**Background**

Model-boat clubs and park hire ponds regularly lose boats to flat batteries, weed and wind, and wading after them is unsafe. We equip such ponds and want a radio-controlled salvage boat that brings a stranded model ashore. Each boat goes to one pond, where volunteers run and service it.

**Goals**

- Tow a floating casualty of up to 3 kg by its flag or mast, with a pull of 10 N, and also push one by its hull.
- Meet a casualty at 0.5 m/s without marking it.
- Hold 0.2 kg of wet weed or rigging hanging from whatever tool takes hold.
- Work for half an hour on one charge.
- Show the operator a live view ahead and astern.
- Remain usable at dusk.

**Constraints**

- Volume: 60 boats a year.
- Stowed for carrying: within 870 x 320 x 350 mm, and at most 5.5 kg ready to run.
- Draught: at most 75 mm, as the pond edges are shallow.
- Environment: fresh water, spray, and wind up to 6 m/s. The boat must stay afloat when swamped.
- Control: the pond's own 2.4 GHz transmitter, with eight channels. Propulsion must stop when the signal is lost.
- Picture: received on the pond's own 5.8 GHz screen.
- The battery is changed on the bank without tools.
- A damaged salvage drive is exchanged on the bank with hand tools, and its motor unit must be an ordinary model-shop part.

---

## What the rescue asks of the boat

Three loads govern the design.

- **Tow:** 10 N aft on the towing tool.
- **Push:** 10 N on one side of the pushing tool.
- **Knock:** a boat of about 4.7 kg meets one of 3 kg at 0.5 m/s. The energy is ½ × 1.83 kg × 0.5² = 0.23 J. If the contact gives 15 mm, the peak is 2 × 0.23 / 0.015 = about 31 N.

Towing and pushing want opposite ends of the boat, and both tools must fold inside the carrying size.

## Two tools, and how they turn

| Choice | Taken | Set aside | Why |
|---|---|---|---|
| Tools | Noose astern, fork at the bow | One bow arm for both jobs | It would tow going astern, when a scoop in the propeller's wash gets no cooling water |
| Tool drive | Servo on the pivot | 1:1 crank and pushrod | The frame turns 163°; at 81.5° from square the crank keeps only 15% of its lever |
| Fork's end position | Rubber buffers help the servo | Servo alone | The push is taken as 1.3 N m, which is all that the servo gives steadily |
| View | One panning camera | Two fixed cameras | Two need a picture switch |
| Hull | Formed sheet | Hand-laid glassfibre | 60 lay-ups a year, against one tool and short cycles |
| Deckhouse | Magnets | Screws | The battery must come out without tools |

Stowed, the fork lies over the foredeck and the frame over the aft deck and house. The boat is then 785 long, 285 wide over the fork and under 320 high at the aerial.

## Laying a noose on a flag

Two aluminium plates, 25 x 2.5, splay from 44 apart at the pivot to 119 at the tip. Three bars join them, and a 1.2 mm wire noose reaches 400 from the pivot. At the lowest setting its eyes are 62 above the keel line, near the expected waterline. The bight stands 20 higher before it sags.

With 0.2 kg on the outer bar, 224 from the pivot, the load needs 0.2 × 9.81 × 0.224 = 0.44 N m. The frame weighs about 0.19 kg; even with all of it out there it adds 0.42. The total is 0.86 N m. At the bight the load alone takes 0.78, and the total is 0.78 + 0.42 = 1.2 N m. A servo of 2.7 N m at stall holds 0.9 steadily and would miss that by 0.3, so the drives have one of the same size that gives 3.9 at stall and 1.3 steadily.

## Pushing without marking

Swung out, the fork's tips are 48 above the keel line, close to the waterline, and 139 ahead of the bow. A 12 x 2 aluminium tube carries 32 mm foam and ends 45 short of each tip, so foam and a rounded plug meet the casualty first.

A 31 N knock on one tip bends the tube at its lever: 31 × 102.5 / 136 = 23.4 MPa. Torsion adds 31 × 99 / 272 = 11.3 MPa. Together they make about 30 MPa, against a yield of about 55 at the weld, even if it is fully annealed.

The steady push acts 99 below the pivot and makes 1.0 N m. The fork's weight adds about 0.15 × 9.81 × 0.1 = 0.15, and 1.3 is taken to leave some margin. That is all that the servo holds steadily, so two buffers, 18 from the pivot, share it. Pressed by 0.3 mm, or about one degree, they give 11 N each at 35 N/mm and take 0.4 N m off the servo.

Both drives share a bracket, servo and hatch plate. The frame's idler side runs on a ball bearing; the fork's, which takes knocks, on a plain bush.

## Thrust, steering and cooling in shallow water

A 42 mm propeller fits between the keel line and the raised stern. Its disc is 1,385 mm², so 10 N at a standstill needs at least 10^1.5 / √(2 × 1000 × 0.001385) = 19 W. The 550 motor runs free at about 6,800 rpm and stalls at 0.25 N m. At 0.05 N m it therefore turns at about 5,500 rpm and gives 29 W, through a 4 mm stainless shaft in bronze bushes.

The wash carries 10 N / 1,385 mm² = 7.2 kPa. On the 45 x 46 rudder that is about 15 N. Acting at mid-chord, 11.5 behind the stock, it asks 0.17 N m of a servo rated at 0.33.

The same wash drives water through a scoop and a coil on the motor, even when the tow stands still.

## Seeing both ends

The camera pans 270°, so ahead and astern each lie 45° inside the range. It tilts 45° either way. The tilting cradle weighs about 0.03 kg; at 50 mm it would ask 0.015 N m of a servo rated at 0.05. The camera's loom arches to port, outside the head's sweep. Two lamps shine ahead, and red and green lights mark the sides.

## Pieces for sixty boats

| Pieces | Material | Process | What it asks of the shape |
|---|---|---|---|
| Hull | ABS, 5 mm sheet | Vacuum forming, routing | Sides lean 1° |
| Decks, fork rests | ABS | Laser | Flat |
| Frames, floor, inwales | Plywood, 3 and 5 mm | Laser, varnish | Tabs and slots |
| Houses, coamings, hatch frames, servo tray | ASA | Filament printing | Few overhangs |
| Domes, skeg, rudder blade, camera parts, equipment tray | PA12 | Powder printing | Free form |
| Plates, levers, brackets, motor mount | Aluminium 5052 | Laser; bending where needed | One 2.5 mm gauge |
| Cross bars; lamp bodies | Aluminium 6061-T6 | Turning; milling | Tapped blind holes |
| Fork tube | Aluminium 6061-T4 | Bending, welding | 30 mm centre-line radius |
| Shaft, rudder stock, idler pins | Stainless 303 | Turning, grinding | Plain journals |
| Stern tube, rudder tube, tiller, scoop | Brass | Turning, milling, sawing | Stock diameters |
| Gaskets; floats | Foam | Laser; sawing | Flat strips; plain blocks |

Servos, motor, propeller, bearings, radio, camera and connectors are bought.

## Power and leads

A 3S, 5 Ah pack feeds a fused power board, switched by a sealed roof button. A regulator supplies the servos at 6 V, and each large servo has its own resettable fuse. A salvage servo is taken to draw 1.6 A at 1.3 N m and 4.6 A at stall, so its fuse holds 1.6 A and trips at 3.2; in a warm hull it holds less. With every servo stalled the regulator gives 2 × 4.6 + 2 + 2 × 0.8 = 12.8 A, within its peak of 15. Each salvage servo's lead passes the deck through a slit grommet, fitted after its plug is through. The house loom has a loop of over 400, so the house can lie beside the boat, still plugged in, during a battery change.

## Building and servicing

The plywood skeleton is slotted together on the bench and bonded into the hull with the stern and rudder tubes. Drive line, steering and electronics follow, then the decks. Each salvage drive is built aside and screwed over its hatch.

To exchange one, the dome's two screws and the drive plate's four come out, and the servo is unplugged under the house. At the bow the buffers are pulled first, as they stand on the dome's screws.

## Verdict on the brief

- **Tow and push, 10 N:** to be tested; the motor has 29 W for an ideal 19 W.
- **Soft contact at 0.5 m/s:** to be tested, as the foam's stiffness is assumed.
- **0.2 kg hanging:** met by calculation at the outer bar (0.86 N m) and at the fork's tips (0.2 × 9.81 × 0.196 + 0.15 = 0.53 N m), against the servo's steady 1.3 N m. Not shown at the noose's bight (1.2 N m), as 1.3 is an assumed third of stall; servo and fuse must first hold it warm.
- **Half an hour:** met by calculation: 55.5 Wh / 70 W = 48 minutes, or 38 with a fifth left in the pack.
- **View ahead and astern:** met, though the stowed frame and noose stand in the picture astern until swung out.
- **Dusk:** to be tested; two 3 W lamps shine ahead, but none lights the noose astern; one must be added.
- **Carrying size:** met, 785 x 285 x under 320, within 870 x 320 x 350.
- **Mass:** met by estimate. The base figure is 4.2 kg; ballast, paint, epoxy, grease and wire bring it to about 4.7, against 5.5.
- **Draught:** estimated at up to 63; to be tested afloat.
- **Wind of 6 m/s:** to be tested. The boat does not right itself, so its righting moment must be worked out before release.
- **Spray:** to be tested; the small servos and lamp fans are not sealed types, and must be if water stops them.
- **Afloat when swamped:** to be tested. It has 1.8 L of foam, and the estimated margin is small: with its solids, 5.1 L for 4.7 kg. If the weighed boat uses that up, foam must be added.
- **Radio and picture:** met, with a receiver that suits the pond's transmitter; seven of the eight channels are used, and the receiver's failsafe stops the motor. The buyer has yet to name the protocol.
- **Battery without tools:** met, though the frame must first be swung out astern, clear of the house, and the smooth house still needs a grip.
- **Drive exchange:** met if the servo still turns, with hand tools and a standard-size servo. The frame must first be turned astern, or the fork stowed, so that the dome lifts off. For a servo seized in any other position the dome must be split, unless forcing it round by hand proves to work.

Two more weak spots stay open. The tools have no brake, so with power off only gear friction holds them; they need a carrying strap. The motor gets no cooling water going astern, so a thermal protector on its can guards it; how soon that opens has to be measured.

design.py (build123d, millimetres) builds the pieces and their assembly, and ends with product, the parts list, where each made piece names the folder of its shop programs. Its other words: bodies: what moves as one, the first standing still; joins: how the copies of a body hold; joints: a tree, each at 0 in the pose drawn; holds_by: the pair that keeps a setting, or hand, or load; flexible: thin and springy; stops: copies that meet at the end of a range; loops: pins that close a linkage; cables: drawn only; order: each copy with the way it comes from, and how far; show: about six seconds of the product at work; along: threaded on before the wire is fixed; tube: a soft hose that may be pinched shut; in_place: wound, tied or threaded where it sits; yearly: how many are made in a year; spec: the ratings, loads, sizes and flows of such a product; drives: what moves each axis; tools: tool points with their payload; balances: it walks, flies, swims or balances. Part 1 of 4:

FILE: design.py
"""Radio-controlled salvage boat: x to starboard, y forward from the transom, z up from the keel."""
import functools
import math

from build123d import *


# Hull and decks
LENGTH, HALF_BEAM = 785, 100
DECK = 100  # main deck above the keel
STEP, STEP_Y = 23, 438  # the foredeck stands higher, from here on
FOREDECK = DECK + STEP
BOW_Y, BOW_R, NOSE_R, QUARTER_R = 575, 350, 8, 15
HULL_WALL, DECK_T = 2.5, 3  # formed from 5 mm sheet, the wall runs from about 3.2 at the rim to 1.5 in the bilges; it is drawn at its mean
BOND, CEMENT, FILL = 0.2, 0.1, 1.2  # room for epoxy, for solvent cement, and for filled epoxy where the formed sides come out thick
RIM_R, RIM_PILOT, RIM_RUN_OUT = 2, 0.5, 3
# A rebate, routed to size from the tooled outside, takes a plywood inwale
RIM_LIP, RIM_CUTTER, INWALE_W, INWALE_T, INWALE_LAP = 1.6, 8, 8, 5, 3
LEVELS = (DECK, FOREDECK)
LEDGES = [level - DECK_T - INWALE_T for level in LEVELS]
HULL_DRAFT = 1  # the sides lean so that the hull leaves its tool
# y, keel height, chine height, fullness of the section
LINES = [(-10, 55, 62, 2), (80, 47, 57, 2.5), (170, 24, 42, 4), (255, 3, 35, 5.3), (320, 0, 34, 5.6), (450, 0, 37, 5.8),
         (520, 1, 58, 5.2), (580, 5, 88, 3.9), (640, 15, 102, 2.6), (700, 37, 103, 1.8), (745, 62, 103, 1.5), (795, 94, 103, 1.4)]
STEM_R = 6
DRAIN, DRAIN_D, DRAIN_FLANGE, DRAIN_HOLE = (-45, 14), 10, (15, 1.5), 10.6  # stood on its transom, the boat empties here

# Plywood frames and floor, slotted together on the bench and hung in the rebate by the inwales
PLY, FLOOR_T, FLOOR = 3, 5, 18
STERN_BULKHEAD_Y, AFT_BULKHEAD_Y, FORE_BULKHEAD_Y = 112, 228, 598
FLOOR_Y0, FLOOR_Y1, FLOOR_HALF = 274, 552, 55
AFT_BEARER_Y, FORE_BEARER_Y = 300, 543
FLOOR_TONGUE, FLOOR_TAB, FLOOR_LAP, BEARER_TAB = 40, 24, 4, 10
TEE_NUT_BARREL, TEE_NUT_FLANGE = (4.2, 4.5), (12, 0.8)
GATE_HALF, GATE_Z = 28, 66  # notch for pushrod and leads; the rudder shelf lies in it
LIMBER_D, LIMBER_X = 8, 32
BALLAST, BALLAST_Y = (50, 110, 8), 375  # 0.35 kg of flat bar under the floor
# 1.8 L of closed-cell foam; with the boat's own solids, 5.1 L float its 4.7 kg when it is swamped
FOAM, SIDE_FLOAT, BOW_FLOAT = (60, 105, 35), (35, 160, 60), (55, 75, 25)
FOAM_X, MIDDLE_FOAM_Z, SIDE_FLOAT_X, BOW_FLOAT_Z = 62, 44, 74.5, 85
BOW_CHANNEL = 30  # between the bow floats and through the bulkhead: the fork servo's plug goes this way from hatch to hatch

# Deckhouse
HOUSE_WALL, HOUSE_GAP, GASKET_T, GASKET_W = 2, 2.1, 3, 3  # soft closed-cell foam, squeezed by 30%
LOWER_HALF, LOWER_Y, LOWER_ROOF = 60, 232, DECK + 70
UPPER_HALF, UPPER_Y, ROOF = 80, 379, DECK + 117
BEVEL_Y, BEVEL, BROW_DROP = 565, 24, 19
FRONT_Y = BEVEL_Y + BEVEL
SIDE_WINDOW, SIDE_WINDOW_PITCH, SIDE_WINDOW_Y, SIDE_WINDOW_Z = (8, 11), 18, 457, DECK + 99
FRONT_WINDOW, FRONT_WINDOW_PITCH, FRONT_WINDOW_Z = (10, 11), 20, DECK + 85
SLIT, SLIT_PAIR, SLIT_PITCH, SLIT_Y, SLIT_Z = (4.5, 11), 7.6, 30, 305, DECK + 53
PANE = (108, 16, 1.5)
ROOF_HOLE, ROOF_PAD_T = 5, 4  # under the roof
BUTTON_Y, BUTTON_HOLE = 353, 19.2
COAMING_IN, COAMING_WALL, COAMING_FOOT, COAMING_H = 2.5, 2, 6, 14
HATCH_IN = COAMING_IN + COAMING_FOOT
COAMING_LEAD, COAMING_LAND = (3, 6), 2  # its top leans inward, so far over such a height, and leads the house on; inside, it ends upright
GUIDE_X, GUIDE_W, GUIDE_LEAD = 42, 14, (6, 13)  # horns at both ends centre the house before it meets the step
# At the step the wall's edge slopes into a groove, so that it meets the gasket only in the last 3 of its way down
STEP_RAKE, STEP_GROOVE, STEP_SEAT_L = 7, GASKET_W + 0.5, 9
STEP_SLOPE = math.degrees(math.atan2(STEP_RAKE, STEP - GASKET_T))
GROOVE_X = (UPPER_HALF - COAMING_IN, UPPER_HALF - COAMING_IN + STEP_GROOVE)
# Four pairs of magnets pull about 76 N against the gasket's 45 N; one end of the house lifts with 19 N, under half the boat's weight
MAGNET_D, MAGNET_T, MAGNET_X, MAGNET_IN = 10, 3, 22, 13
MAGNET_POCKET, MAGNET_BOSS = MAGNET_D + 0.3, 15
MAGNETS = [(LOWER_Y + MAGNET_IN, DECK + COAMING_H), (FRONT_Y - MAGNET_IN, FOREDECK + COAMING_H)]

# Lamps and side lights
LAMP_X, LAMP_Y, LAMP_Z = 70, 557, 24.5  # middle of the lamp body; height above the roof
LAMP, LAMP_T, LAMP_LUG, LENS_D, LENS_T = 25, 9, (9, 6), 20, 5
LAMP_GROOVES, LAMP_GROOVE, LAMP_GROOVE_DEPTH, LAMP_GROOVE_PITCH = 4, 3, 2.5, 4.5
LAMP_WIRE_D, LAMP_WIRE_Y = 2.5, -1.5 * LAMP_GROOVE_PITCH
FAN_THREAD, LAMP_THREAD = (5, 6.5), (5, 6.3)  # depths tapped and drilled
FAN_T, FAN_HOLES = 7, 20  # 25 mm fan
POST_D, POST_H, POST_CHAMFER = 10, LAMP_Z - LAMP / 2 - LAMP_LUG[1], 1
LAMP_GLAND_Y, CAMERA_GLAND_Y = 539, 479
LOOM_CORE, LOOM_SPREAD = 1.5, 2  # the camera's six cores
LAMP_GLAND, CAMERA_GLAND = (8, 10, 12, (1, 3.5, 0)), (16, 18, 19, (6, LOOM_CORE, LOOM_SPREAD))  # thread, spanner size, height, and the seal's holes as tightened
SCREEN_W, SCREEN_L, SCREEN_H, SCREEN_T, SCREEN_Y, SCREEN_Z = 9, 15, 16, 2, 531, DECK + 94
SIDE_LIGHT_Y, SIDE_LEAD_Z, SIDE_LEAD_HOLE = SCREEN_Y + 9, SCREEN_Z - 2, 2.2  # a drop of silicone shuts the hole round the lead

# Camera unit, from the roof at the pan axis
PAN_Y, TILT_Y, TILT_Z = 517, 15, 54
PAN_RANGE, TILT_SWING = (-45, 225), 45  # it pans from the port bow, over the starboard side, to the port quarter; its loom stays to port
LOOM_ARCH = [(0, CAMERA_GLAND_Y - PAN_Y, 27), (-30, -43, 65), (-44, -16, 62), (-44, 0, 42)]  # drawn at its widest, clear of the head's whole sweep
WRAP_BORE, WRAP_T, WRAP_W, WRAP_PITCH, WRAP_R = 6, 0.6, 5.5, 7, 16  # spiral wrap, which stiffens the arch
LOOM_CLIP_Y, LOOM_CLIP_Z, LOOM_CLIP_D, LOOM_CLIP_GAP = -21, 17, 6, 2  # behind the yoke's neck
CAMERA_BASE, CAMERA_BASE_HOLES, CAMERA_BOSS_D, CAMERA_BOSS_H = (36, 34, 3), (28, 26), 24, 6.5  # the pan servo's collar turns clear above the boss
CHEEK_X, CHEEK_T = 17.5, 3
CRADLE_TOP, CRADLE_T, CRADLE_Y0, CRADLE_Y1, CRADLE_HALF = 8.5, 2, -24, 11, 16.5  # from the tilt axis
CRADLE_SIDE, TILT_SLEEVE_D, TILT_SLEEVE_L = CHEEK_X - 0.3, 5, 4
CAMERA, CAMERA_Y, TRANSMITTER, TRANSMITTER_Y = (20, 9, 14), 5, (26, 18, 4), -13
AERIAL_Z, AERIAL_R, AERIAL_WIRE = 25, 15, 0.9
AERIAL_Y, COAX_D, COAX_L = CAMERA_Y - CAMERA[1] / 2 - 2, 2.4, 3  # the stem's foot is an MMCX elbow plug, which goes into the transmitter

# Servos: case length, width, length over the ears, ear pitch along and across, ear hole, case above and below the
# ears' underside, axis from the near end, collar diameter and height, spline diameter and height, horn screw
STANDARD = dict(long=40.4, wide=20, ears=54.5, pitch=49.5, across=10, hole=4.4, up=10, down=26.7, axis=10.1,
                collar=13, collar_h=1.6, spline=5.9, spline_h=3.8, screw=3)  # standard servo, 25-tooth spline
MICRO = dict(long=22.8, wide=12.2, ears=32.3, pitch=27.8, across=0, hole=2.3, up=6.8, down=15.9, axis=6.1,
             collar=11.6, collar_h=4, spline=4.8, spline_h=3, screw=2)  # 9 g servo, 21-tooth spline
EAR_T, HORN_WEB, LEAD_BOOT = 2.5, 1.2, (4, 7, 4)
STANDARD_TOP, MICRO_TOP = (s["up"] + s["collar_h"] + s["spline_h"] + HORN_WEB for s in (STANDARD, MICRO))
DISC_D, DISC_T, DISC_PCD = 20, 3, 14  # 25-tooth disc horn, four M3
MICRO_ARM, MICRO_ARM_W, MICRO_ARM_T, MICRO_HUB, HORN_PLAY = 10, 4, 1.5, 7, 0.2
PAN_EARS = CAMERA_BASE[2] + MICRO_TOP
TILT_EARS = MICRO_TOP - CHEEK_X - MICRO_ARM_T

# Salvage drives, from the deck under the pivot; +y points amidships
STERN_PIVOT_Y, BOW_PIVOT_Y, PIVOT_Z = 32, 721, 24
SHEET, BEND_R, BEND_K = 2.5, 2.5, 0.38
PLATE_X = 22  # inner faces of the plates and levers
SLOT_X = PLATE_X + SHEET / 2
WEB_X, IDLER_X = PLATE_X - STANDARD_TOP, -26  # servo seat and inner face of the idler cheek
BRACKET_X = (WEB_X + IDLER_X - SHEET) / 2
BRACKET_Y0, BRACKET_Y1, BRACKET_HOLES = -12, 40, (13, 36)
BRACKET_RELIEF = (-6, 12, 18)  # the foot's end, and the heights of a slope up to the idler cheek: pressed down, the frame passes it and lands on the transom
BRACKET_HOLES_Y = (BRACKET_RELIEF[0] + BRACKET_Y1) / 2
IDLER_BORE, IDLER_D, IDLER_W, IDLER_FLANGE = 4, 8, 3, (9.2, 0.6)  # flanged ball bearing MF84
IDLER_SEAT = IDLER_D - 0.01  # a light press; its flange and the pin's shoulder keep it in
FORK_BUSH_D, FORK_BUSH_FLANGE, FORK_BUSH_PLAY = 5.5, (9.5, 0.75), 0.1  # the fork, which takes knocks, turns in a plain plastic bush, good for 500 N
IDLER_PIN_D, IDLER_PIN_L, IDLER_JOURNAL, IDLER_CHAMFERS, IDLER_SLOT = 6, 17, IDLER_BORE - 0.01, (0.3, 0.5), (1, 1.5)  # M6; the journal is ground to g6
CLINCH_HOLE, CLINCH_BODY = 8.7, (11, 4)  # self-clinching nut M6
DOME_A, DOME_B, DOME_H, DOME_Y, DOME_FLAT, DOME_WALL, DOME_BLEND = 65, 53, 47, 21, -26, 2, 10
REBATE_W, REBATE_DEPTH, REBATE_Z, DOME_SLIT, DOME_SILL = 14, 3, 8, 6.5, 10
DOME_SEAM_Y, DOME_SEAM = 2, (0.5, 0.3)
# Each drive stands on a plate that shuts a hatch under its dome; the stern hatch opens on the tiller
HATCH, HATCH_FRAME, DRIVE_PLATE, HATCH_SCREWS = (70, 54), (100, 66, 6), (98, 62), (88, 48)
HATCH_GASKET_W, HATCH_GAP, STUD_L = 4, 2, 10
HATCH_BOSS_D, HATCH_BOSS_HOLE, HATCH_LUG = 8.5, 9.2, (13, 21)  # the printed bosses stand free in the deck's holes, and the frame's epoxy fills the rings
BRACKET_Z = HATCH_GAP + SHEET
INSERT_D, INSERT_L, INSERT_HOLE = 4, 4, 7  # heat-set insert M3 in a blind hole
DOME_LUG, DOME_LUG_T, DOME_WELL = 39, 3, 6.7  # dome screws, from the dome's middle
STERN_LUG_Y, BOW_LUG_Y = DOME_Y + DOME_LUG, DOME_Y - DOME_LUG
STERN_GROMMET, BOW_GROMMET, GROMMET_HOLE = (-52, 65), (0, 63), 10  # the hole passes a servo's plug before the grommet goes in
SERVO_CORE, GROMMET_SPREAD, GROMMET_SQUEEZE = 1.3, 1.4, 1.1  # each 22 AWG core has its own hole

# Stern frame: root, splayed middle and tip, along and across the root
FRAME_W, ROOT_L, MIDDLE_L, MIDDLE_RISE, FOLD = 25, 67, 80, 36, 25
TIP_L, TIP_ANGLE, TIP_BARS, TIP_EYE = 133, -26, (34, 85), 127
ROOT_BAR, SIGHT_HOLE, BAR_D = 51, 38, 10
BAR_THREAD, BAR_DRILL, BAR_CHAMFER = 12, 15, 0.5
FRAME_STOWED, FRAME_SWEEP, FRAME_DIP = 35, 158, 5  # it dips further, to lay the noose on the water
NOOSE_D, NOOSE_L, NOOSE_EYE, NOOSE_BARREL = 1.2, 145, (7, 0.8), (3.4, 7)

# Bow fork, from its pivot
LEVER_L, LEVER_W, FORK_SWEEP = 100, 20, 180
TIE_BAR, TIE_BAR_D = 79, 8  # between dome and sleeve; it spaces the levers while they are welded
# Swung out, the levers land on rubber buffers of 35 N/mm, which stand in wells on the bow dome's screws; a degree too far costs the servo 0.4 N m at most
BUFFER_D, BUFFER_Z, BUFFER_GRIP = 7, DOME_LUG_T + 3, 3
BUFFER_L = PIVOT_Z - LEVER_W / 2 - BUFFER_Z
FORK_HALF, FORK_RISE, FORK_TIP, FORK_R, FORK_TOE = 122, 99, 96, 30, 3
SLEEVE_D, SLEEVE_END_R = 32, 7
# The tube ends short of each tip, and the foam beyond it gives: a 3 kg boat met at 0.5 m/s brings about 30 N, the bank at 1 m/s about 75 N
TUBE_D, TUBE_WALL, CRUSH_L = 12, 2, 45
PLUG_D, PLUG_H, PLUG_STEM, PLUG_STEM_D, PLUG_CHAMFER = 18, 7, 10, TUBE_D, 0.8
REST, REST_X = (28, 22, PIVOT_Z - SLEEVE_D / 2), 76

# Drive line, along the shaft from the middle of the propeller
PROPELLER_Y, PROPELLER_Z, SHAFT_SLOPE = 80, 22.5, 4
PROPELLER_D, PROPELLER_PITCH, HUB_L, DOG_L = 42, 36, 14, 8
SHAFT_D, SHAFT_PLAY, SHAFT_FLAT, SHAFT_START, SHAFT_END, SHAFT_THREAD = 4, 0.05, 1.5, -14, 203, 10
STERN_TUBE_D, STERN_TUBE_BORE, STERN_TUBE_START, STERN_TUBE_L = 10, 7, 18, 170
STERN_TUBE_END = STERN_TUBE_START + STERN_TUBE_L
SHAFT_CHAMFER, STERN_TUBE_CHAMFER = 0.5, 0.3
BUSH_D, BUSH_L, BUSH_PRESS, BUSH_FLANGE = 8, 8, 0.03, (12, 2)  # sintered bushes 4 x 8 x 8, whose flanges take the thrust; the aft one's also stops the tube on the skeg
LIP_SEAL_L, LIP_SEAL_GAP = 2, 0.5  # lip seal 4 x 8 x 2 behind the front bush; the tube is packed with grease
SEAT_DEPTHS = (BUSH_L - BUSH_FLANGE[1], BUSH_L - BUSH_FLANGE[1] + LIP_SEAL_GAP + LIP_SEAL_L)
THRUST_WASHER, ASTERN_WASHER, END_PLAY = (12, 4.3, 1), (9, 3.2, 0.8), 0.2  # ahead, nylon in water; astern, steel on oiled bronze at 0.25 MPa m/s
NOSE_START = STERN_TUBE_END + BUSH_FLANGE[1] + END_PLAY
COUPLING_START, COUPLING_L, COUPLING_D, COUPLING_SCREW = NOSE_START + ASTERN_WASHER[2], 30, 12, 5
MOTOR_FACE, MOTOR_D, MOTOR_L, MOTOR_BOSS, MOTOR_HOLES, MOTOR_SHAFT, MOTOR_FLAT = COUPLING_START + COUPLING_L + 5, 36, 57, 13, 25, 3.175, 1.2  # 550 can
SHAFT_NOSE_D, SHAFT_CONE = 3.15, 1  # the flat lies on a nose that is thinner than the seal's lip, and a cone leads the lip on
DOG_FLAT, COUPLING_FLAT = (HUB_L / 2 + 1, HUB_L / 2 + DOG_L - 1), (COUPLING_START + 2, COUPLING_START + 8)
MOUNT_W, MOUNT_FOOT, MOUNT_HOLES, MOUNT_HOLE_OUT = 56, 24, 42, 14
MOUNT_SLOTS = (3, 2)  # travel across and in height, to set the motor in line with the shaft
SKEG_Y0, SKEG_Y1, SKEG_W, SKEG_WEB = 104, 222, 14, 5
SKEG_LAP, SKEG_FLANGE_T = 10, 2

# Cooling: a scoop in the propeller's wash drives about 0.2 L/min through a coil on the motor and out to starboard, even at a standstill in tow
PIPE_D, PIPE_BORE = 4, 3
SCOOP, SCOOP_Z0, SCOOP_Z1, SCOOP_SCARF = (-11, 60), 31, 77, 45
COIL_R, COIL_START, COIL_PITCH, COIL_TURNS, COIL_TAIL = (MOTOR_D + PIPE_D) / 2 + CEMENT, 6, 4.3, 4, 28
COIL_WINDOW, COIL_WINDOW_Y = (26, 44), 330  # in the floor
OUTLET_Y, OUTLET_Z, OUTLET_D, OUTLET_L, OUTLET_FLANGE = 395, 76, 5, 13, (9, 1)
HOSE_D, HOSE_R, HOSE_LAP, HOSE_SWOLLEN = 5, 10, 7, 5.6  # silicone hose 3 x 5, stretched over each pipe
TIE_BAND, TIE_HEAD = (2.5, 1), (5, 4.7, 3.6)

# Steering
RUDDER_Y, RUDDER_SWING, TILLER_L, TILLER_T, TILLER_HUB, TILLER_END = 42, 35, 20, 6, 14, 9
BLADE_Z0, BLADE_Z1, BLADE_NOSE, BLADE_TAIL, BLADE_T = 2, 48, 11, 34, 8
STOCK_Z0, STOCK_KEY = 14, 22
RUDDER_TUBE_D, RUDDER_TUBE_Z0, RUDDER_FLANGE, SEAL_BORE = 8, BLADE_Z1 + 0.3, (12, 3), (6.4, 2)
RUDDER_TUBE_Z1 = GATE_Z + PLY + RUDDER_FLANGE[1]
TILLER_Z = RUDDER_TUBE_Z1 + 0.2
STEERING_X, STEERING_Y = 2 * TILLER_L, 285
STEERING_EARS = TILLER_Z + TILLER_T - STANDARD_TOP
BALL_W, BALL_WASHER, ROD_END_L, PUSHROD_L = 6, 0.5, 21, 220
PUSHROD_Z = TILLER_Z + TILLER_T + BALL_WASHER + BALL_W / 2
SERVO_TRAY_X, SERVO_TRAY_T, SERVO_TRAY_TAB, SERVO_TRAY_DEPTH = (-14, 16), 7, 16, 28

# Battery, tray and electronics
BATTERY, BATTERY_Y, STRAP_W, STRAP_T, STRAP_BRIDGE = (49, 148, 28), 475, 20, 1.2, 12
TRAY_T, TRAY_WELL, TRAY_HALF, TRAY_L, TRAY_FEET, SHELF = 2, 27, 70, 154, 2, FLOOR + 24
BATTERY_Z = FLOOR + TRAY_FEET + TRAY_T
SHELF_X, TRAY_SCREW_X, TRAY_SCREW_PITCH, TRAY_LEG_X = 49.5, 36, 120, 50
BOARD_T, BOARD_Z, BOARD_BOSS, BOARD_PILOT = 1.6, SHELF + 5, (7, 10), (2.3, 8.6)
XT60, XT30, XT60_PINS, XT30_PINS = (16, 8, 22), (10.4, 5.2, 16), (7.2, 4.5), (5, 1.8)  # plugged pairs; pitch and hole of their pins
XH_PITCH, XH_WIDE, XH_HIGH, SERVO_PLUG = 2.5, 6, 11, (8, 5.8, 14)
# Boards: middle, size, pitch of the screws, connectors as (x, y, turn) from the middle, and those with thick pins
POWER_LAYOUT = dict(middle=(-SHELF_X, 506), size=(40, 84), screws=(32, 76), pins={"battery": XT60_PINS, "controller": XT60_PINS, "regulator": XT30_PINS},
                    ports={"battery": (0, 36, 0), "controller": (-14.5, 14, 270), "regulator": (-15, -2, 90), "house": (14.5, -16, 90), "radio": (-16, -24, 90)})
SERVO_LAYOUT = dict(middle=(SHELF_X, 474), size=(40, 48), screws=(32, 40), pins={"regulator": XT30_PINS},
                    ports={"regulator": (0, 19, 0), "steering": (-11, -9, 0), "frame": (0, -9, 0), "fork": (11, -9, 0), "radio": (0, -19, 0)})
HOUSE_LAYOUT = dict(middle=(0, 430), size=(76, 40), screws=(68, 32), pins={},
                    ports={"house": (-8, -12, 0), "button": (20, -12, 0), "camera": (0, 12, 0), "port lamp": (19, 12, 0), "starboard lamp": (-19, 12, 0),
                           "port light": (30, 0, 0), "starboard light": (-30, 0, 0)})
HOUSE_BOARD_Z = ROOF - HOUSE_WALL - BOARD_BOSS[1]
CAMERA_PLUG, CAMERA_PLUG_AT = (6, 8, 18), (-7, 24)
MOTOR_PLUG, MOTOR_PLUG_AT, PROTECTOR, PROTECTOR_AT = (22, *XT30[:2]), (-21, 387), (7, 22, 3.6), 38
PROTECTOR_TURN = 40  # from the top, clear of the cooling window
# The house's loom ends in a GX20 screw plug, whose socket stands on the aft coaming; a clip under the roof takes its pull off the house board
SERVICE_AT, SERVICE_THREAD, SERVICE_FLANGE, SERVICE_POST = (-38, 382), 20, (24, 2.5), 31
SERVICE_FRONT, SERVICE_BACK, SERVICE_CUPS, SERVICE_BORE, SERVICE_PLUG_L = 13, 8.5, 5, 17, 46
HOUSE_LOOM_D, CLIP_W, CLIP_T, CLIP_HOLE, CLIP_END = 6, 10, 1.2, 11, 16  # nylon P-clip
CLIP_AT, CLIP_LEGS = (45, UPPER_Y + 19, LOWER_ROOF + 2), 2 * CLIP_T + 0.2
CONTROLLER, CONTROLLER_Y = (32, 42, 24), 420
REGULATOR, REGULATOR_Y = (28, 44, 11), 526
RECEIVER, RECEIVER_Y = (26, 46, 13), 423

CLEAR = {2: 2.4, 3: 3.4, 4: 4.5}  # clearance holes
PITCH = {2: 0.4, 3: 0.5, 4: 0.7, 6: 1}
UP, DOWN, FORE, AFT, STARBOARD, PORT = (0, 0, 1), (0, 0, -1), (0, 1, 0), (0, -1, 0), (1, 0, 0), (-1, 0, 0)
SIDES, SIDE_NAMES = (-1, 1), ("port", "starboard")
ON_BASE = (Align.CENTER, Align.CENTER, Align.MIN)


def sin(degrees):
    return math.sin(math.radians(degrees))


def cos(degrees):
    return math.cos(math.radians(degrees))


def tan(degrees):
    return math.tan(math.radians(degrees))


def facing(at, z, x=None):
    """A place with its z axis along z."""
    return Plane(origin=at, z_dir=z, x_dir=x).location


def grid(pitch, about=(0, 0)):
    return [(about[0] + i * pitch[0] / 2, about[1] + j * pitch[1] / 2) for j in SIDES for i in SIDES]


# Features shared by several pieces


def block(xs, ys, zs, mode=Mode.ADD):
    with Locations((min(xs), min(ys), min(zs))):
        Box(abs(xs[1] - xs[0]), abs(ys[1] - ys[0]), abs(zs[1] - zs[0]), align=Align.MIN, mode=mode)


def boss(at, along, d, length, mode=Mode.ADD):
    with Locations(facing(at, along)):
        Cylinder(d / 2, length, align=ON_BASE, mode=mode)


def bore(at, along, d, depth):
    boss(at, along, d, depth, Mode.SUBTRACT)


def tapped(at, along, d, thread, drilled):
    """A blind tapped hole with its drill point."""
    core = d - PITCH[d]
    bore(at, along, d, thread)
    bore(at, along, core, drilled)
    with Locations(facing(Vector(at) + Vector(along) * drilled, along)):
        Cone(core / 2, 0, core / 2 / tan(59), align=ON_BASE, mode=Mode.SUBTRACT)


def hexagon(across, z0, z1, mode=Mode.ADD):
    with BuildSketch(Plane.XY.offset(z0)) as flats:
        RegularPolygon(across / 2, 6, major_radius=False)
    extrude(flats.sketch, z1 - z0, mode=mode)


def turned(profile):
    """Revolves (radius, z) points about z."""
    with BuildSketch(Plane.XZ) as half:
        Polygon(*profile, align=None)
    revolve(half.sketch, Axis.Z)


def bend_allowance(angle):
    return math.radians(abs(angle)) * (BEND_R + BEND_K * SHEET)


def setback(angle):
    """From the outer corner of a bend to where its radius starts."""
    return (BEND_R + SHEET) * tan(abs(angle) / 2)


def flange_place(bends):
    """Where the flat lies beyond these bends, each (x of the bend line, angle), counted outward from x = 0."""
    place = Location()
    for x, angle in bends:
        way, zone = math.copysign(1, x), bend_allowance(angle)
        centre = (x - way * zone / 2, 0, SHEET + BEND_R if angle > 0 else -BEND_R)
        place = place * Pos(centre) * Rot(0, -way * angle, 0) * Pos(-Vector(centre)) * Pos(-way * zone, 0, 0)
    return place


def folded(flat, bends):
    """The flat blank, bent along lines parallel to y; the part at x = 0 stays on the bench."""
    def strip(x0, x1):
        return flat.faces()[0] & (Pos((x0 + x1) / 2, 0) * Face.make_rect(abs(x1 - x0), 1000))

    solids = []
    for way in SIDES:
        chain, start = sorted((b for b in bends if b[0] * way > 0), key=lambda b: abs(b[0])), 0
        for k, (x, angle) in enumerate([*chain, (way * 1000, 0)]):
            place, zone = flange_place(chain[:k]), bend_allowance(angle)
            end = x - way * zone / 2
            solids += [place * Solid.extrude(f, (0, 0, SHEET)) for f in strip(start, end).faces()]
            if angle:
                box = strip(end, end + way * zone).bounding_box()
                root = Face(Wire.make_polygon([(end, box.min.Y, 0), (end, box.max.Y, 0), (end, box.max.Y, SHEET), (end, box.min.Y, SHEET)]))
                hinge = Axis((end, 0, SHEET + BEND_R if angle > 0 else -BEND_R), (0, -way * math.copysign(1, angle), 0))
                solids.append(place * Solid.revolve(root, abs(angle), hinge))
            start = x + way * zone / 2
    return solids[0].fuse(*solids[1:]).clean()


def ear_holes(servo):
    """Ear holes along and across a servo, from its output; the long end of the case is at -x."""
    middle = servo["axis"] - servo["long"] / 2
    return sorted(set(grid((servo["pitch"], servo["across"]), (middle, 0))))


# Hull


def lines_at(y):
    """Keel height, chine height and fullness at y, faired through LINES without overshoot."""
    def rate(i, column):
        i = min(max(i, 0), len(LINES) - 2)
        return (LINES[i + 1][column] - LINES[i][column]) / (LINES[i + 1][0] - LINES[i][0])

    k = max(i for i in range(len(LINES) - 1) if LINES[i][0] <= y or i == 0)
    h = LINES[k + 1][0] - LINES[k][0]
    t, values = (y - LINES[k][0]) / h, []
    for c in (1, 2, 3):
        p, q = (2 * a * b / (a + b) if a * b > 0 else 0 for a, b in ((rate(k - 1, c), rate(k, c)), (rate(k, c), rate(k + 1, c))))
        values.append((1 + 2 * t) * (1 - t) ** 2 * LINES[k][c] + t * (1 - t) ** 2 * h * p + t * t * (3 - 2 * t) * LINES[k + 1][c] + t * t * (t - 1) * h * q)
    return values


def half_breadth(y, inset=0):
    return HALF_BEAM - BOW_R + math.sqrt((BOW_R - inset) ** 2 - max(y - BOW_Y, 0) ** 2)


def lean(z):
    """How far the side at height z stands inside the foredeck's edge."""
    return (FOREDECK - z) * tan(HULL_DRAFT)


def bottom(x, y, inset=0):
    """Height of the hull's bottom, or of a face that lies inset inside it."""
    if inset:
        return bottom(x, y) + inset * math.hypot(1, bottom(x + 0.5, y) - bottom(x - 0.5, y), bottom(x, y + 0.5) - bottom(x, y - 0.5))
    keel, chine, full = lines_at(y)

    def rise(out):
        return math.hypot(out, STEM_R) ** full - STEM_R ** full

    return keel + (chine - keel) * rise(x) / rise(half_breadth(y))


def deck_plan(inset):
    side, nose = HALF_BEAM - inset, half_breadth(LENGTH - inset, inset)
    with BuildSketch() as plan:
        with BuildLine():
            Polyline((-side, BOW_Y), (-side, inset), (side, inset), (side, BOW_Y))
            RadiusArc((side, BOW_Y), (nose, LENGTH - inset), inset - BOW_R)
            Line((nose, LENGTH - inset), (-nose, LENGTH - inset))
            RadiusArc((-nose, LENGTH - inset), (-side, BOW_Y), inset - BOW_R)
        make_face()
        fillet(plan.vertices().group_by(Axis.Y)[0], QUARTER_R - inset)
        fillet(plan.vertices().group_by(Axis.Y)[-1], max(NOSE_R - inset, 2))
    return plan.sketch


@functools.cache
def hull_body(inset, top):
    """The solid hull up to top: slightly leaning sides on a faired bottom."""
    stations, ribs = 53, 16
    net = []
    for k in range(stations + 1):
        y = -5 + k * (LENGTH + 10) / stations
        out = half_breadth(y) + 3
        net.append([(out * i / ribs, y, bottom(out * i / ribs, y, inset)) for i in range(-ribs, ribs + 1)])
    skin = Face.make_surface_from_array_of_points(net, tol=0.02, min_deg=3, max_deg=3)
    plans = [Pos(0, 0, z) * deck_plan(inset + lean(z)) for z in (-5, top)]
    with BuildPart() as body:
        loft(plans, ruled=True)
        extrude(skin, 2 * FOREDECK, dir=UP, mode=Mode.INTERSECT)
    return body.part


def rim_run_out():
    reach = RIM_R + RIM_PILOT
    with BuildPart() as flare:
        with BuildSketch(Plane.XZ):
            Rectangle(reach - 0.3, RIM_R + 1, align=Align.MIN)
            with Locations((reach, 0)):
                Circle(RIM_R + 0.02, mode=Mode.SUBTRACT)
        revolve(axis=Axis.Z)
    return flare.part


def rebate(fore):
    """How far the rebate's wall stands inside the foredeck's edge."""
    return RIM_LIP + lean(LEDGES[fore])


def keep_between(y0, y1):
    with Locations((0, (y0 + y1) / 2)):
        Rectangle(LENGTH, y1 - y0, mode=Mode.INTERSECT)


def make_hull():
    def on_rim(edge):
        return any(all(abs((edge @ t).Z - z) < 0.01 and outline.distance_to(edge @ t) < 0.05 for t in (0, 0.5, 1)) for z, outline in rims)

    rims = [(z, Pos(0, 0, z) * deck_plan(lean(z)).wire()) for z in (DECK, FOREDECK)]
    with BuildPart() as hull:
        add(hull_body(0, FOREDECK))
        add(hull_body(HULL_WALL, FOREDECK + 5), mode=Mode.SUBTRACT)
        block((-LENGTH, LENGTH), (-1, STEP_Y - RIM_RUN_OUT), (DECK, FOREDECK + 1), Mode.SUBTRACT)
        fillet([e for e in hull.edges() if on_rim(e)], RIM_R)
        block((-LENGTH, LENGTH), (STEP_Y - RIM_RUN_OUT, STEP_Y), (DECK, FOREDECK + 1), Mode.SUBTRACT)
        with Locations(*[(side * (HALF_BEAM - lean(DECK - RIM_R) + RIM_PILOT), STEP_Y - RIM_RUN_OUT, DECK - RIM_R) for side in SIDES]):
            add(rim_run_out(), mode=Mode.SUBTRACT)  # the rounding ends before the step
        with BuildSketch(Plane.XY.offset(LEDGES[0])):  # the aft rebate runs on behind the step, for the step frame's ears
            add(deck_plan(rebate(False)))
            keep_between(0, STEP_Y + PLY)
            with Locations((0, STEP_Y + PLY)):
                SlotOverall(2 * (HALF_BEAM - rebate(False)), RIM_CUTTER)
        extrude(amount=FOREDECK, dir=UP, mode=Mode.SUBTRACT)
        extrude(Pos(0, 0, LEDGES[1]) * deck_plan(rebate(True)), FOREDECK, dir=UP, mode=Mode.SUBTRACT)
        with BuildSketch():  # for the skeg, the rudder tube, the scoop and the drain
            with Locations(DRAIN):
                Circle(DRAIN_HOLE / 2)
            with Locations(SCOOP):
                Circle(PIPE_D / 2 + BOND)
            with Locations((0, (SKEG_Y0 + SKEG_Y1) / 2)):
                SlotOverall(SKEG_Y1 - SKEG_Y0 + 2 * BOND, SKEG_W + 2 * BOND, rotation=90)
            with Locations((0, RUDDER_Y)):
                Circle(RUDDER_TUBE_D / 2 + BOND)
        extrude(amount=GATE_Z, mode=Mode.SUBTRACT)
        bore((HALF_BEAM, OUTLET_Y, OUTLET_Z), PORT, OUTLET_D + 2 * BOND, 2 * HULL_WALL)  # for the cooling water's outlet
    return hull.part


def house_plan(inset):
    """Both houses seen from above."""
    corner = inset * tan(22.5)
    starboard = [(LOWER_HALF - inset, LOWER_Y + inset), (LOWER_HALF - inset, UPPER_Y + inset), (UPPER_HALF - inset, UPPER_Y + inset),
                 (UPPER_HALF - inset, BEVEL_Y - corner), (UPPER_HALF - BEVEL - corner, FRONT_Y - inset)]
    with BuildSketch() as plan:
        Polygon(*starboard, *[(-x, y) for x, y in reversed(starboard)], align=None)
    return plan.sketch


def bracket_studs():
    return grid(BRACKET_HOLES, (BRACKET_X, BRACKET_HOLES_Y))


def dome_screws(y):
    return [(side * SLOT_X, y) for side in SIDES]


def hatch_screws(y=DOME_Y):
    return grid(HATCH_SCREWS, (0, y))


def deck_flat(fore):
    y0, y1 = (STEP_Y, LENGTH) if fore else (0, STEP_Y)
    drive, lugs, grommet = (Pos(0, BOW_PIVOT_Y) * Rot(0, 0, 180), BOW_LUG_Y, BOW_GROMMET) if fore else (Pos(0, STERN_PIVOT_Y), STERN_LUG_Y, STERN_GROMMET)
    with BuildSketch() as deck:
        add(deck_plan(rebate(fore) + BOND))
        add(house_plan(HATCH_IN), mode=Mode.SUBTRACT)  # hatch
        keep_between(y0, y1)
        if fore:  # for the step gaskets' seats
            with Locations(*[(side * sum(GROOVE_X) / 2, STEP_Y) for side in SIDES]):
                Rectangle(STEP_GROOVE + 2 * CEMENT, 2 * (STEP_SEAT_L + CEMENT), mode=Mode.SUBTRACT)
        with Locations(drive):
            with Locations((0, DOME_Y)):
                RectangleRounded(*HATCH, 4, mode=Mode.SUBTRACT)
            with Locations(*hatch_screws(), *dome_screws(lugs)):
                Circle(HATCH_BOSS_HOLE / 2, mode=Mode.SUBTRACT)
            with Locations(grommet):
                Circle(GROMMET_HOLE / 2, mode=Mode.SUBTRACT)
    return deck.sketch


def plate(flat, thickness):
    with BuildPart() as cut:
        extrude(flat, thickness, dir=UP)
    return cut.part


def make_main_deck():
    return plate(deck_flat(False), DECK_T)


def make_foredeck():
    return plate(deck_flat(True), DECK_T)


def halving(y):
    """How far out the frame at y stands in the inwale's notch."""
    return half_breadth(y + PLY, rebate(y > STEP_Y) + BOND + INWALE_W - INWALE_LAP)


def inwale_flat(fore):
    with BuildSketch() as flat:
        add(deck_plan(rebate(fore) + BOND))
        add(deck_plan(rebate(fore) + BOND + INWALE_W), mode=Mode.SUBTRACT)
        keep_between(*((STEP_Y + PLY, LENGTH) if fore else (0, STEP_Y)))
        for y in (FORE_BULKHEAD_Y,) if fore else (STERN_BULKHEAD_Y, AFT_BULKHEAD_Y):
            with Locations((0, y + PLY / 2)):
                Rectangle(2 * halving(y) + BOND, PLY + BOND, mode=Mode.SUBTRACT)
    return flat.sketch


def make_aft_inwale():
    return plate(inwale_flat(False), INWALE_T)


def make_fore_inwale():
    return plate(inwale_flat(True), INWALE_T)


def station(y, top):
    """The inside of the hull for a frame whose aft face is at y, as (x, z). Filled epoxy takes up the thick sides and the thin bottom."""
    inset = HULL_WALL + FILL

    def low(x):
        return max(bottom(x, y, HULL_WALL + BOND), bottom(x, y + PLY, HULL_WALL + BOND))

    chine = HALF_BEAM
    for _ in range(4):
        chine = half_breadth(y + PLY, inset + lean(low(chine)))
    knots = [f * chine for f in (-1, -0.87, -0.72, -0.54, -0.3, 0.3, 0.54, 0.72, 0.87, 1)]
    side = half_breadth(y + PLY, inset + lean(FOREDECK))
    with BuildSketch() as section:
        with BuildLine():
            for a, b in zip(knots, knots[1:]):
                ThreePointArc(*[(x, low(x)) for x in (a, (a + b) / 2, b)])
            Polyline((chine, low(chine)), (side, FOREDECK), (-side, FOREDECK), (-chine, low(chine)))
        make_face()
        Rectangle(LENGTH, 2 * top, mode=Mode.INTERSECT)
    return section.sketch


def notch(half, z0, z1=FOREDECK + 10, radius=3):
    with Locations((0, (z0 + z1) / 2)):
        RectangleRounded(2 * half, z1 - z0, radius, mode=Mode.SUBTRACT)


def limber_holes(y):
    """Ways for bilge water, aft to the drain."""
    with Locations(*[(side * LIMBER_X, bottom(LIMBER_X, y, HULL_WALL)) for side in SIDES]):
        Circle(LIMBER_D / 2, mode=Mode.SUBTRACT)


def bulkhead(y):
    """Its shoulders carry the inwale."""
    ledge = LEDGES[y > STEP_Y]
    with BuildSketch() as flat:
        add(station(y, ledge))
        with Locations((0, ledge + INWALE_T / 2)):
            Rectangle(2 * halving(y), INWALE_T)
        limber_holes(y)
    return flat.sketch


def shaft_height(y):
    return PROPELLER_Z + (y - PROPELLER_Y) * tan(SHAFT_SLOPE)


def stern_bulkhead_flat():
    with BuildSketch() as flat:
        add(bulkhead(STERN_BULKHEAD_Y))
        notch(GATE_HALF, GATE_Z)
        notch(SKEG_W / 2 + 2, 0, bottom(0, STERN_BULKHEAD_Y) + 9)
    return flat.sketch


def aft_bulkhead_flat():
    with BuildSketch() as flat:
        add(bulkhead(AFT_BULKHEAD_Y))
        notch(GATE_HALF, GATE_Z + 6)
        with Locations((0, FLOOR - FLOOR_T / 2)):
            Rectangle(FLOOR_TAB + BOND, FLOOR_T + BOND, mode=Mode.SUBTRACT)
        with Locations((0, shaft_height(AFT_BULKHEAD_Y + PLY / 2))):
            Circle(STERN_TUBE_D / 2 + BOND, mode=Mode.SUBTRACT)
        with Locations((STEERING_X, STEERING_EARS - SERVO_TRAY_T / 2)):
            Rectangle(SERVO_TRAY_TAB + 2 * BOND, SERVO_TRAY_T + 2 * BOND, mode=Mode.SUBTRACT)
    return flat.sketch


def step_frame_flat():
    with BuildSketch() as flat:
        add(station(STEP_Y, FOREDECK - DECK_T))
        for fore, ledge in enumerate(LEDGES):  # ears, which hang in the rebates
            with Locations((0, (ledge + FOREDECK - DECK_T) / 2)):
                Rectangle(2 * (HALF_BEAM - rebate(fore) - BOND), FOREDECK - DECK_T - ledge)
        with Locations((0, FLOOR - FLOOR_T)):
            Rectangle(2 * (FLOOR_HALF - FLOOR_LAP), FOREDECK, align=(Align.CENTER, Align.MIN), mode=Mode.SUBTRACT)
        notch(UPPER_HALF - HATCH_IN, SHELF - 6)
        with Locations((0, DECK)):  # for the step gaskets' seats
            Rectangle(2 * (GROOVE_X[1] + CEMENT), STEP, align=(Align.CENTER, Align.MIN), mode=Mode.SUBTRACT)
        limber_holes(STEP_Y)
    return flat.sketch


def fore_bulkhead_flat():
    with BuildSketch() as flat:
        add(bulkhead(FORE_BULKHEAD_Y))
        notch(BOW_CHANNEL / 2, BOW_FLOAT_Z)
    return flat.sketch


def bearer_flat(y):
    with BuildSketch() as flat:
        add(station(y, FLOOR - FLOOR_T))
        Rectangle(2 * FLOOR_HALF, 2 * FLOOR, mode=Mode.INTERSECT)
        with Locations(*[(side * (FLOOR_HALF - BEARER_TAB / 2), FLOOR - FLOOR_T / 2) for side in SIDES]):
            Rectangle(BEARER_TAB, FLOOR_T)
        limber_holes(y)
    return flat.sketch


def mount_screws():
    return [(side * MOUNT_HOLES / 2, mount_corner() - setback(90 + SHAFT_SLOPE) - MOUNT_HOLE_OUT) for side in SIDES]


def tray_screws():
    return grid((2 * TRAY_SCREW_X, TRAY_SCREW_PITCH), (0, BATTERY_Y))


def floor_flat():
    with BuildSketch() as flat:
        with Locations((0, (FLOOR_Y0 + FLOOR_Y1) / 2)):
            RectangleRounded(2 * FLOOR_HALF, FLOOR_Y1 - FLOOR_Y0, 4)
        for wide, y in ((FLOOR_TONGUE, AFT_BULKHEAD_Y + PLY), (FLOOR_TAB, AFT_BULKHEAD_Y)):  # it keys into the bulkhead that holds the stern tube
            with Locations((0, y)):
                Rectangle(wide, FLOOR_Y0 - y, align=(Align.CENTER, Align.MIN))
        with Locations(*[(side * FLOOR_HALF, STEP_Y + PLY / 2) for side in SIDES]):
            Rectangle(2 * FLOOR_LAP + BOND, PLY + BOND, mode=Mode.SUBTRACT)
        with Locations(*[(side * FLOOR_HALF, y + PLY / 2) for side in SIDES for y in (AFT_BEARER_Y, FORE_BEARER_Y)]):
            Rectangle(2 * BEARER_TAB + BOND, PLY + BOND, mode=Mode.SUBTRACT)
        with Locations(*mount_screws(), *tray_screws()):
            Circle(TEE_NUT_BARREL[0] / 2, mode=Mode.SUBTRACT)
        with Locations((0, COIL_WINDOW_Y)):
            RectangleRounded(*COIL_WINDOW, 4, mode=Mode.SUBTRACT)
    return flat.sketch


def rudder_shelf_flat():
    start = HULL_WALL + FILL + lean(GATE_Z)
    with BuildSketch() as flat:
        with Locations((0, start)):
            Rectangle(2 * GATE_HALF - 6, STERN_BULKHEAD_Y + PLY - start, align=(Align.CENTER, Align.MIN))
        with Locations((0, RUDDER_Y)):
            Circle(RUDDER_TUBE_D / 2 + BOND / 2, mode=Mode.SUBTRACT)
        with Locations(SCOOP):
            Circle(PIPE_D / 2 + BOND, mode=Mode.SUBTRACT)
    return flat.sketch


def make_stern_bulkhead():
    return plate(stern_bulkhead_flat(), PLY)


def make_aft_bulkhead():
    return plate(aft_bulkhead_flat(), PLY)


def make_step_frame():
    return plate(step_frame_flat(), PLY)


def make_fore_bulkhead():
    return plate(fore_bulkhead_flat(), PLY)


def make_aft_bearer():
    return plate(bearer_flat(AFT_BEARER_Y), PLY)


def make_fore_bearer():
    return plate(bearer_flat(FORE_BEARER_Y), PLY)


def make_rudder_shelf():
    return plate(rudder_shelf_flat(), PLY)


def make_floor():
    return plate(floor_flat(), FLOOR_T)


def sawn(size):
    with BuildPart() as length:
        Box(*size, align=ON_BASE)
    return length.part


def make_buoyancy_block():
    return sawn(FOAM)


def make_side_float():
    return sawn(SIDE_FLOAT)


def make_bow_float():
    return sawn(BOW_FLOAT)


def make_ballast():
    return sawn(BALLAST)


def rim_flat(outer, inner, fore):
    """A strip that follows the houses' walls on one deck."""
    with BuildSketch() as flat:
        add(house_plan(outer))
        add(house_plan(inner), mode=Mode.SUBTRACT)
        keep_between(*((STEP_Y, LENGTH) if fore else (0, STEP_Y)))
    return flat.sketch


def coaming_face(inside):
    """How far a face of the coaming stands inside the foot of its outer face, at each height."""
    (inward, rise), wall = COAMING_LEAD, COAMING_WALL if inside else 0
    land = [(wall + inward, COAMING_H - COAMING_LAND)] if inside else []
    return [(wall, 0), (wall, COAMING_H - rise), *land, (wall + inward, COAMING_H)]


def coaming_section(side, high):
    """Across the upper house's side, raised to this height."""
    corners = [*coaming_face(False), *reversed(coaming_face(True))]
    return Polygon(*[(side * (UPPER_HALF - COAMING_IN - inset), z + high - COAMING_H if z else 0) for inset, z in corners], align=None)


def coaming_body(inside):
    with BuildPart() as body:
        loft([Pos(0, 0, z) * house_plan(COAMING_IN + inset) for inset, z in coaming_face(inside)], ruled=True)
    return body.part


def coaming(fore):
    ramp = [(STEP_Y - STEP - 12, COAMING_H), (STEP_Y - 12, COAMING_H + STEP), (STEP_Y, COAMING_H + STEP)]
    end, out = (FRONT_Y - COAMING_IN, 1) if fore else (LOWER_Y + COAMING_IN, -1)
    magnet_y = MAGNETS[fore][0]
    with BuildPart() as rim:
        add(coaming_body(False) - coaming_body(True))
        block((-HALF_BEAM, HALF_BEAM), (STEP_Y, LENGTH) if fore else (0, ramp[0][0]), (0, COAMING_H), Mode.INTERSECT)
        extrude(rim_flat(COAMING_IN, HATCH_IN, fore), COAMING_WALL, dir=UP)
        for side in SIDES:
            if not fore:  # it rises to meet the fore coaming
                for y, high in ramp:
                    with BuildSketch(Plane.XZ.offset(-y)):
                        coaming_section(side, high)
                loft(ruled=True)
            with BuildSketch(Plane.YZ.offset(side * GUIDE_X)):
                inward, rise = GUIDE_LEAD
                root = end - out * (HATCH_IN - COAMING_IN)
                Polygon((end, 0), (end, STEP + 2), (end - out * inward, STEP + 2 + rise), (end - out * (inward + COAMING_WALL), STEP + 2 + rise), (root, 0), align=None)
            extrude(amount=GUIDE_W / 2, both=True)
            boss((side * MAGNET_X, magnet_y, 0), UP, MAGNET_BOSS, COAMING_H)
            bore((side * MAGNET_X, magnet_y, COAMING_H), DOWN, MAGNET_POCKET, MAGNET_T)
    return rim.part

def on_slope(z, off=0):
    """(y, z) on the step gasket's seat, or on a line that runs off above it."""
    return STEP_Y + (z - DECK - GASKET_T) * tan(STEP_SLOPE) - off / cos(STEP_SLOPE), z


def make_aft_coaming():
    """It lies along x, as on the printer's bed."""
    (x, y), (inner, outer), end, under = SERVICE_AT, GROOVE_X, STEP_Y + STEP_SEAT_L, STEP - DECK_T - CEMENT
    with BuildPart() as rim:
        add(coaming(False))
        for side in SIDES:  # the step gasket's seat passes through the step frame, laps on its front, and comes up flush in the foredeck
            block((side * (UPPER_HALF - HATCH_IN), side * outer), (STEP_Y, end), (0, under))
            block((side * outer, side * (outer + COAMING_WALL)), (STEP_Y + PLY + CEMENT, end), (0, under))
            with BuildSketch(Plane.YZ.offset(side * inner)) as seat:
                Polygon((STEP_Y, 0), (end, 0), (end, STEP), (STEP_Y + STEP_RAKE, STEP), (STEP_Y, GASKET_T), align=None)
            block((side * inner, side * outer), (STEP_Y, end), (0, STEP), Mode.SUBTRACT)
            extrude(seat.sketch, STEP_GROOVE, dir=(side, 0, 0))
        with BuildPart(mode=Mode.PRIVATE) as post:  # for the loom's socket, in the corner between the houses
            boss((x, y, 0), UP, SERVICE_POST, COAMING_H)
            block((-LOWER_HALF, x), (y - SERVICE_POST / 2 + 3, UPPER_Y + HATCH_IN), (0, COAMING_H))
        add(post.part & coaming_body(False))
        bore((x, y, 0), UP, SERVICE_FLANGE[0] + 1, COAMING_H - COAMING_WALL)
        bore((x, y, 0), UP, SERVICE_THREAD + 0.3, COAMING_H)
        add(rim.part, rotation=(0, 0, -90), mode=Mode.REPLACE)
    return rim.part


def make_fore_coaming():
    return coaming(True)


def gasket_flat(fore):
    with BuildSketch() as flat:
        add(rim_flat(COAMING_IN - GASKET_W, COAMING_IN, fore))
        keep_between(STEP_Y + STEP_RAKE if fore else 0, LENGTH)
    return flat.sketch


def make_aft_gasket():
    return plate(gasket_flat(False), GASKET_T)


def make_fore_gasket():
    return plate(gasket_flat(True), GASKET_T)


def step_gasket_flat():
    """Seen from the side, as (y, z). It stands on the aft gasket, and butts against the fore one."""
    low, top = DECK + GASKET_T, FOREDECK + GASKET_T
    with BuildSketch() as flat:
        Polygon(on_slope(low), on_slope(FOREDECK), (STEP_Y + STEP_RAKE, top), on_slope(top, GASKET_T), on_slope(low, GASKET_T), align=None)
    return flat.sketch


def make_step_gasket():
    return plate(step_gasket_flat(), GASKET_W)


def rest_flat():
    with BuildSketch() as flat:
        RectangleRounded(*REST[:2], 2)
    return flat.sketch


def make_fork_rest():
    return plate(rest_flat(), REST[2])


# Deckhouse


def magnet_lugs(wall_y, magnet):
    """Two lugs on the inside of an end wall."""
    y, z = magnet
    tip, top = y + math.copysign(MAGNET_BOSS / 2, y - wall_y), z + MAGNET_T + HOUSE_WALL
    with BuildSketch(*[Plane.YZ.offset(side * MAGNET_X) for side in SIDES]) as wedge:
        Polygon((wall_y, z), (tip, z), (tip, top), (wall_y, top + abs(tip - wall_y)), align=None)
    extrude(wedge.sketch, MAGNET_BOSS / 2, both=True)
    for side in SIDES:
        bore((side * MAGNET_X, y, z), UP, MAGNET_POCKET, MAGNET_T)


def upper_house_body(inset):
    brow = math.degrees(math.atan2(BROW_DROP, BEVEL))
    knee = BEVEL_Y - inset * tan(brow / 2)
    with BuildPart() as body:
        extrude(house_plan(inset), ROOF, dir=UP)
        with BuildSketch(Plane.YZ):
            Polygon((UPPER_Y + inset, DECK + HOUSE_GAP), (knee + 2 * BEVEL, DECK + HOUSE_GAP), (knee + 2 * BEVEL, ROOF - inset - 2 * BROW_DROP),
                    (knee, ROOF - inset), (UPPER_Y + inset, ROOF - inset), align=None)
        extrude(amount=HALF_BEAM, both=True, mode=Mode.INTERSECT)
    return body.part


def camera_screws():
    return grid(CAMERA_BASE_HOLES, (0, PAN_Y))


def board_screws(layout):
    return grid(layout["screws"], layout["middle"])


def board_bosses(layout, z, into):
    for x, y in board_screws(layout):
        boss((x, y, z), into, *BOARD_BOSS)
        bore((x, y, z), into, *BOARD_PILOT)


def make_upper_house():
    with BuildPart() as house:
        add(upper_house_body(0))
        add(upper_house_body(HOUSE_WALL), mode=Mode.SUBTRACT)
        with BuildSketch(Plane.YZ):  # over the foredeck; the sloping edge lies inside the step
            Polygon(on_slope(DECK, HOUSE_GAP), (LENGTH, DECK), (LENGTH, FOREDECK + HOUSE_GAP), on_slope(FOREDECK + HOUSE_GAP, HOUSE_GAP), align=None)
        extrude(amount=HALF_BEAM, both=True, mode=Mode.SUBTRACT)
        block((-LOWER_HALF - CEMENT, LOWER_HALF + CEMENT), (LOWER_Y, UPPER_Y + HOUSE_WALL), (DECK, LOWER_ROOF + CEMENT), Mode.SUBTRACT)
        magnet_lugs(FRONT_Y - HOUSE_WALL, MAGNETS[1])
        with BuildSketch(Plane.YZ):
            with Locations((SIDE_WINDOW_Y, SIDE_WINDOW_Z)):
                with GridLocations(SIDE_WINDOW_PITCH, 0, 5, 1):
                    RectangleRounded(*SIDE_WINDOW, 1)
            with Locations((SIDE_LIGHT_Y, SIDE_LEAD_Z)):
                Circle(SIDE_LEAD_HOLE / 2)
        extrude(amount=HALF_BEAM, both=True, mode=Mode.SUBTRACT)
        with BuildSketch(Plane.XZ.offset(-FRONT_Y)):
            with Locations((0, FRONT_WINDOW_Z)):
                with GridLocations(FRONT_WINDOW_PITCH, 0, 5, 1):
                    RectangleRounded(*FRONT_WINDOW, 0.8)
        extrude(amount=HOUSE_WALL, mode=Mode.SUBTRACT)
        for x, y in camera_screws():
            boss((x, y, ROOF - HOUSE_WALL), DOWN, 7, 6)
            bore((x, y, ROOF), DOWN, 2.3, 7)
        board_bosses(HOUSE_LAYOUT, HOUSE_BOARD_Z, UP)
        x, y, z = CLIP_AT  # a pillar on the aft wall for the loom's clip
        block((x - CLIP_W / 2, x + CLIP_W / 2), (UPPER_Y + HOUSE_WALL, y - CLIP_HOLE + CLIP_W / 2), (z, ROOF - HOUSE_WALL))
        bore((x, y - CLIP_HOLE, z), UP, 2.8, 9)
        boss((0, PAN_Y, ROOF - HOUSE_WALL), DOWN, 2 * ROOF_HOLE, ROOF_PAD_T)
        bore((0, PAN_Y, ROOF), DOWN, ROOF_HOLE, HOUSE_WALL + ROOF_PAD_T)  # the driver's way to the pan horn's screw, plugged afterwards
        bore((0, CAMERA_GLAND_Y, ROOF), DOWN, CAMERA_GLAND[0] + 0.3, HOUSE_WALL)
        for side in SIDES:
            bore((side * LAMP_X, LAMP_GLAND_Y, ROOF), DOWN, LAMP_GLAND[0] + 0.3, HOUSE_WALL)
            boss((side * LAMP_X, LAMP_Y - 1, ROOF - HOUSE_WALL), DOWN, 17, ROOF_PAD_T)  # takes a knock on the lamp
            bore((side * LAMP_X, LAMP_Y, ROOF), DOWN, CLEAR[3], HOUSE_WALL + ROOF_PAD_T)
    return house.part


def make_lower_house():
    front, inner = UPPER_Y + HOUSE_WALL, LOWER_HALF - HOUSE_WALL
    with BuildPart() as house:
        block((-LOWER_HALF, LOWER_HALF), (LOWER_Y, front), (DECK + HOUSE_GAP, LOWER_ROOF))
        block((-inner, inner), (LOWER_Y + HOUSE_WALL, front), (DECK, LOWER_ROOF - HOUSE_WALL), Mode.SUBTRACT)
        magnet_lugs(LOWER_Y + HOUSE_WALL, MAGNETS[0])
        with BuildSketch(Plane.YZ):
            with Locations((SLIT_Y, SLIT_Z)):
                with GridLocations(SLIT_PITCH, 0, 4, 1):
                    with GridLocations(SLIT_PAIR, 0, 2, 1):
                        SlotOverall(SLIT[1], SLIT[0], rotation=90)
        extrude(amount=HALF_BEAM, both=True, mode=Mode.SUBTRACT)
        bore((0, BUTTON_Y, LOWER_ROOF), DOWN, BUTTON_HOLE, HOUSE_WALL)
    return house.part


def pane_flat():
    with BuildSketch() as flat:
        RectangleRounded(*PANE[:2], 2)
    return flat.sketch


def make_window_pane():
    return plate(pane_flat(), PANE[2])


def make_light_screen():
    with BuildPart() as screen:
        block((-SCREEN_W / 2, SCREEN_W / 2), (0, SCREEN_L), (0, SCREEN_T))
        with BuildSketch(Plane.XZ) as shield:
            Rectangle(SCREEN_W, SCREEN_H, align=(Align.CENTER, Align.MIN))
            fillet(shield.vertices().group_by(Axis.Y)[-1], SCREEN_W / 2 - 0.5)
        extrude(amount=-SCREEN_T)
        bore((0, SIDE_LIGHT_Y - SCREEN_Y, 0), UP, 3.5, SCREEN_T)
    return screen.part


def lamp_outline():
    with BuildSketch() as outline:
        RectangleRounded(LAMP, LAMP, 2)
        with Locations((0, -LAMP / 2 - LAMP_LUG[1])):
            Rectangle(LAMP_LUG[0], LAMP / 2, align=(Align.CENTER, Align.MIN))
        fillet([v for v in outline.vertices() if abs(v.Y + LAMP / 2) < 0.01 and abs(v.X) < LAMP_LUG[0]], 2.5)
    return outline.sketch


def make_lamp_body():
    """Its back lies on z = 0, where the fan blows through four grooves; the lens looks along +z."""
    with BuildPart() as body:
        extrude(lamp_outline(), LAMP_T)
        bore((0, 0, LAMP_T), DOWN, LENS_D + BOND, LENS_T)
        with BuildSketch():
            with GridLocations(0, LAMP_GROOVE_PITCH, 1, LAMP_GROOVES):
                Rectangle(2 * LAMP, LAMP_GROOVE)
        extrude(amount=LAMP_GROOVE_DEPTH, mode=Mode.SUBTRACT)
        bore((0, LAMP_WIRE_Y, 0), UP, LAMP_WIRE_D, LAMP_T)
        for x, y in grid((FAN_HOLES, FAN_HOLES)):
            tapped((x, y, 0), UP, 2, *FAN_THREAD)
        tapped((0, -LAMP / 2 - LAMP_LUG[1], LAMP_T / 2), FORE, 3, *LAMP_THREAD)
    return body.part


def make_lamp_post():
    with BuildPart() as post:
        Cylinder(POST_D / 2, POST_H, align=ON_BASE)
        chamfer(post.edges().sort_by(Axis.Z)[-1], POST_CHAMFER)
        Hole(CLEAR[3] / 2)
    return post.part


# Camera unit


def horn_outline(play):
    """The small servo's horn, arm along +x."""
    with BuildSketch() as outline:
        Circle(MICRO_HUB / 2 + play)
        with Locations((MICRO_ARM / 2, 0)):
            SlotOverall(MICRO_ARM + 2 * play, MICRO_ARM_W + 2 * play)
    return outline.sketch


def make_camera_base():
    floor = CAMERA_BASE[2]
    with BuildPart() as base:
        with BuildSketch():
            RectangleRounded(*CAMERA_BASE[:2], 3)
            with Locations(*grid(CAMERA_BASE_HOLES)):
                Circle(3.1 / 2, mode=Mode.SUBTRACT)
        extrude(amount=floor)
        boss((0, 0, 0), UP, CAMERA_BOSS_D, CAMERA_BOSS_H)
        extrude(Pos(0, 0, floor) * horn_outline(HORN_PLAY), CAMERA_BOSS_H, mode=Mode.SUBTRACT)
        bore((0, 0, 0), UP, 4.6, 1.8)
        bore((0, 0, 0), UP, CLEAR[2], floor)
    return base.part
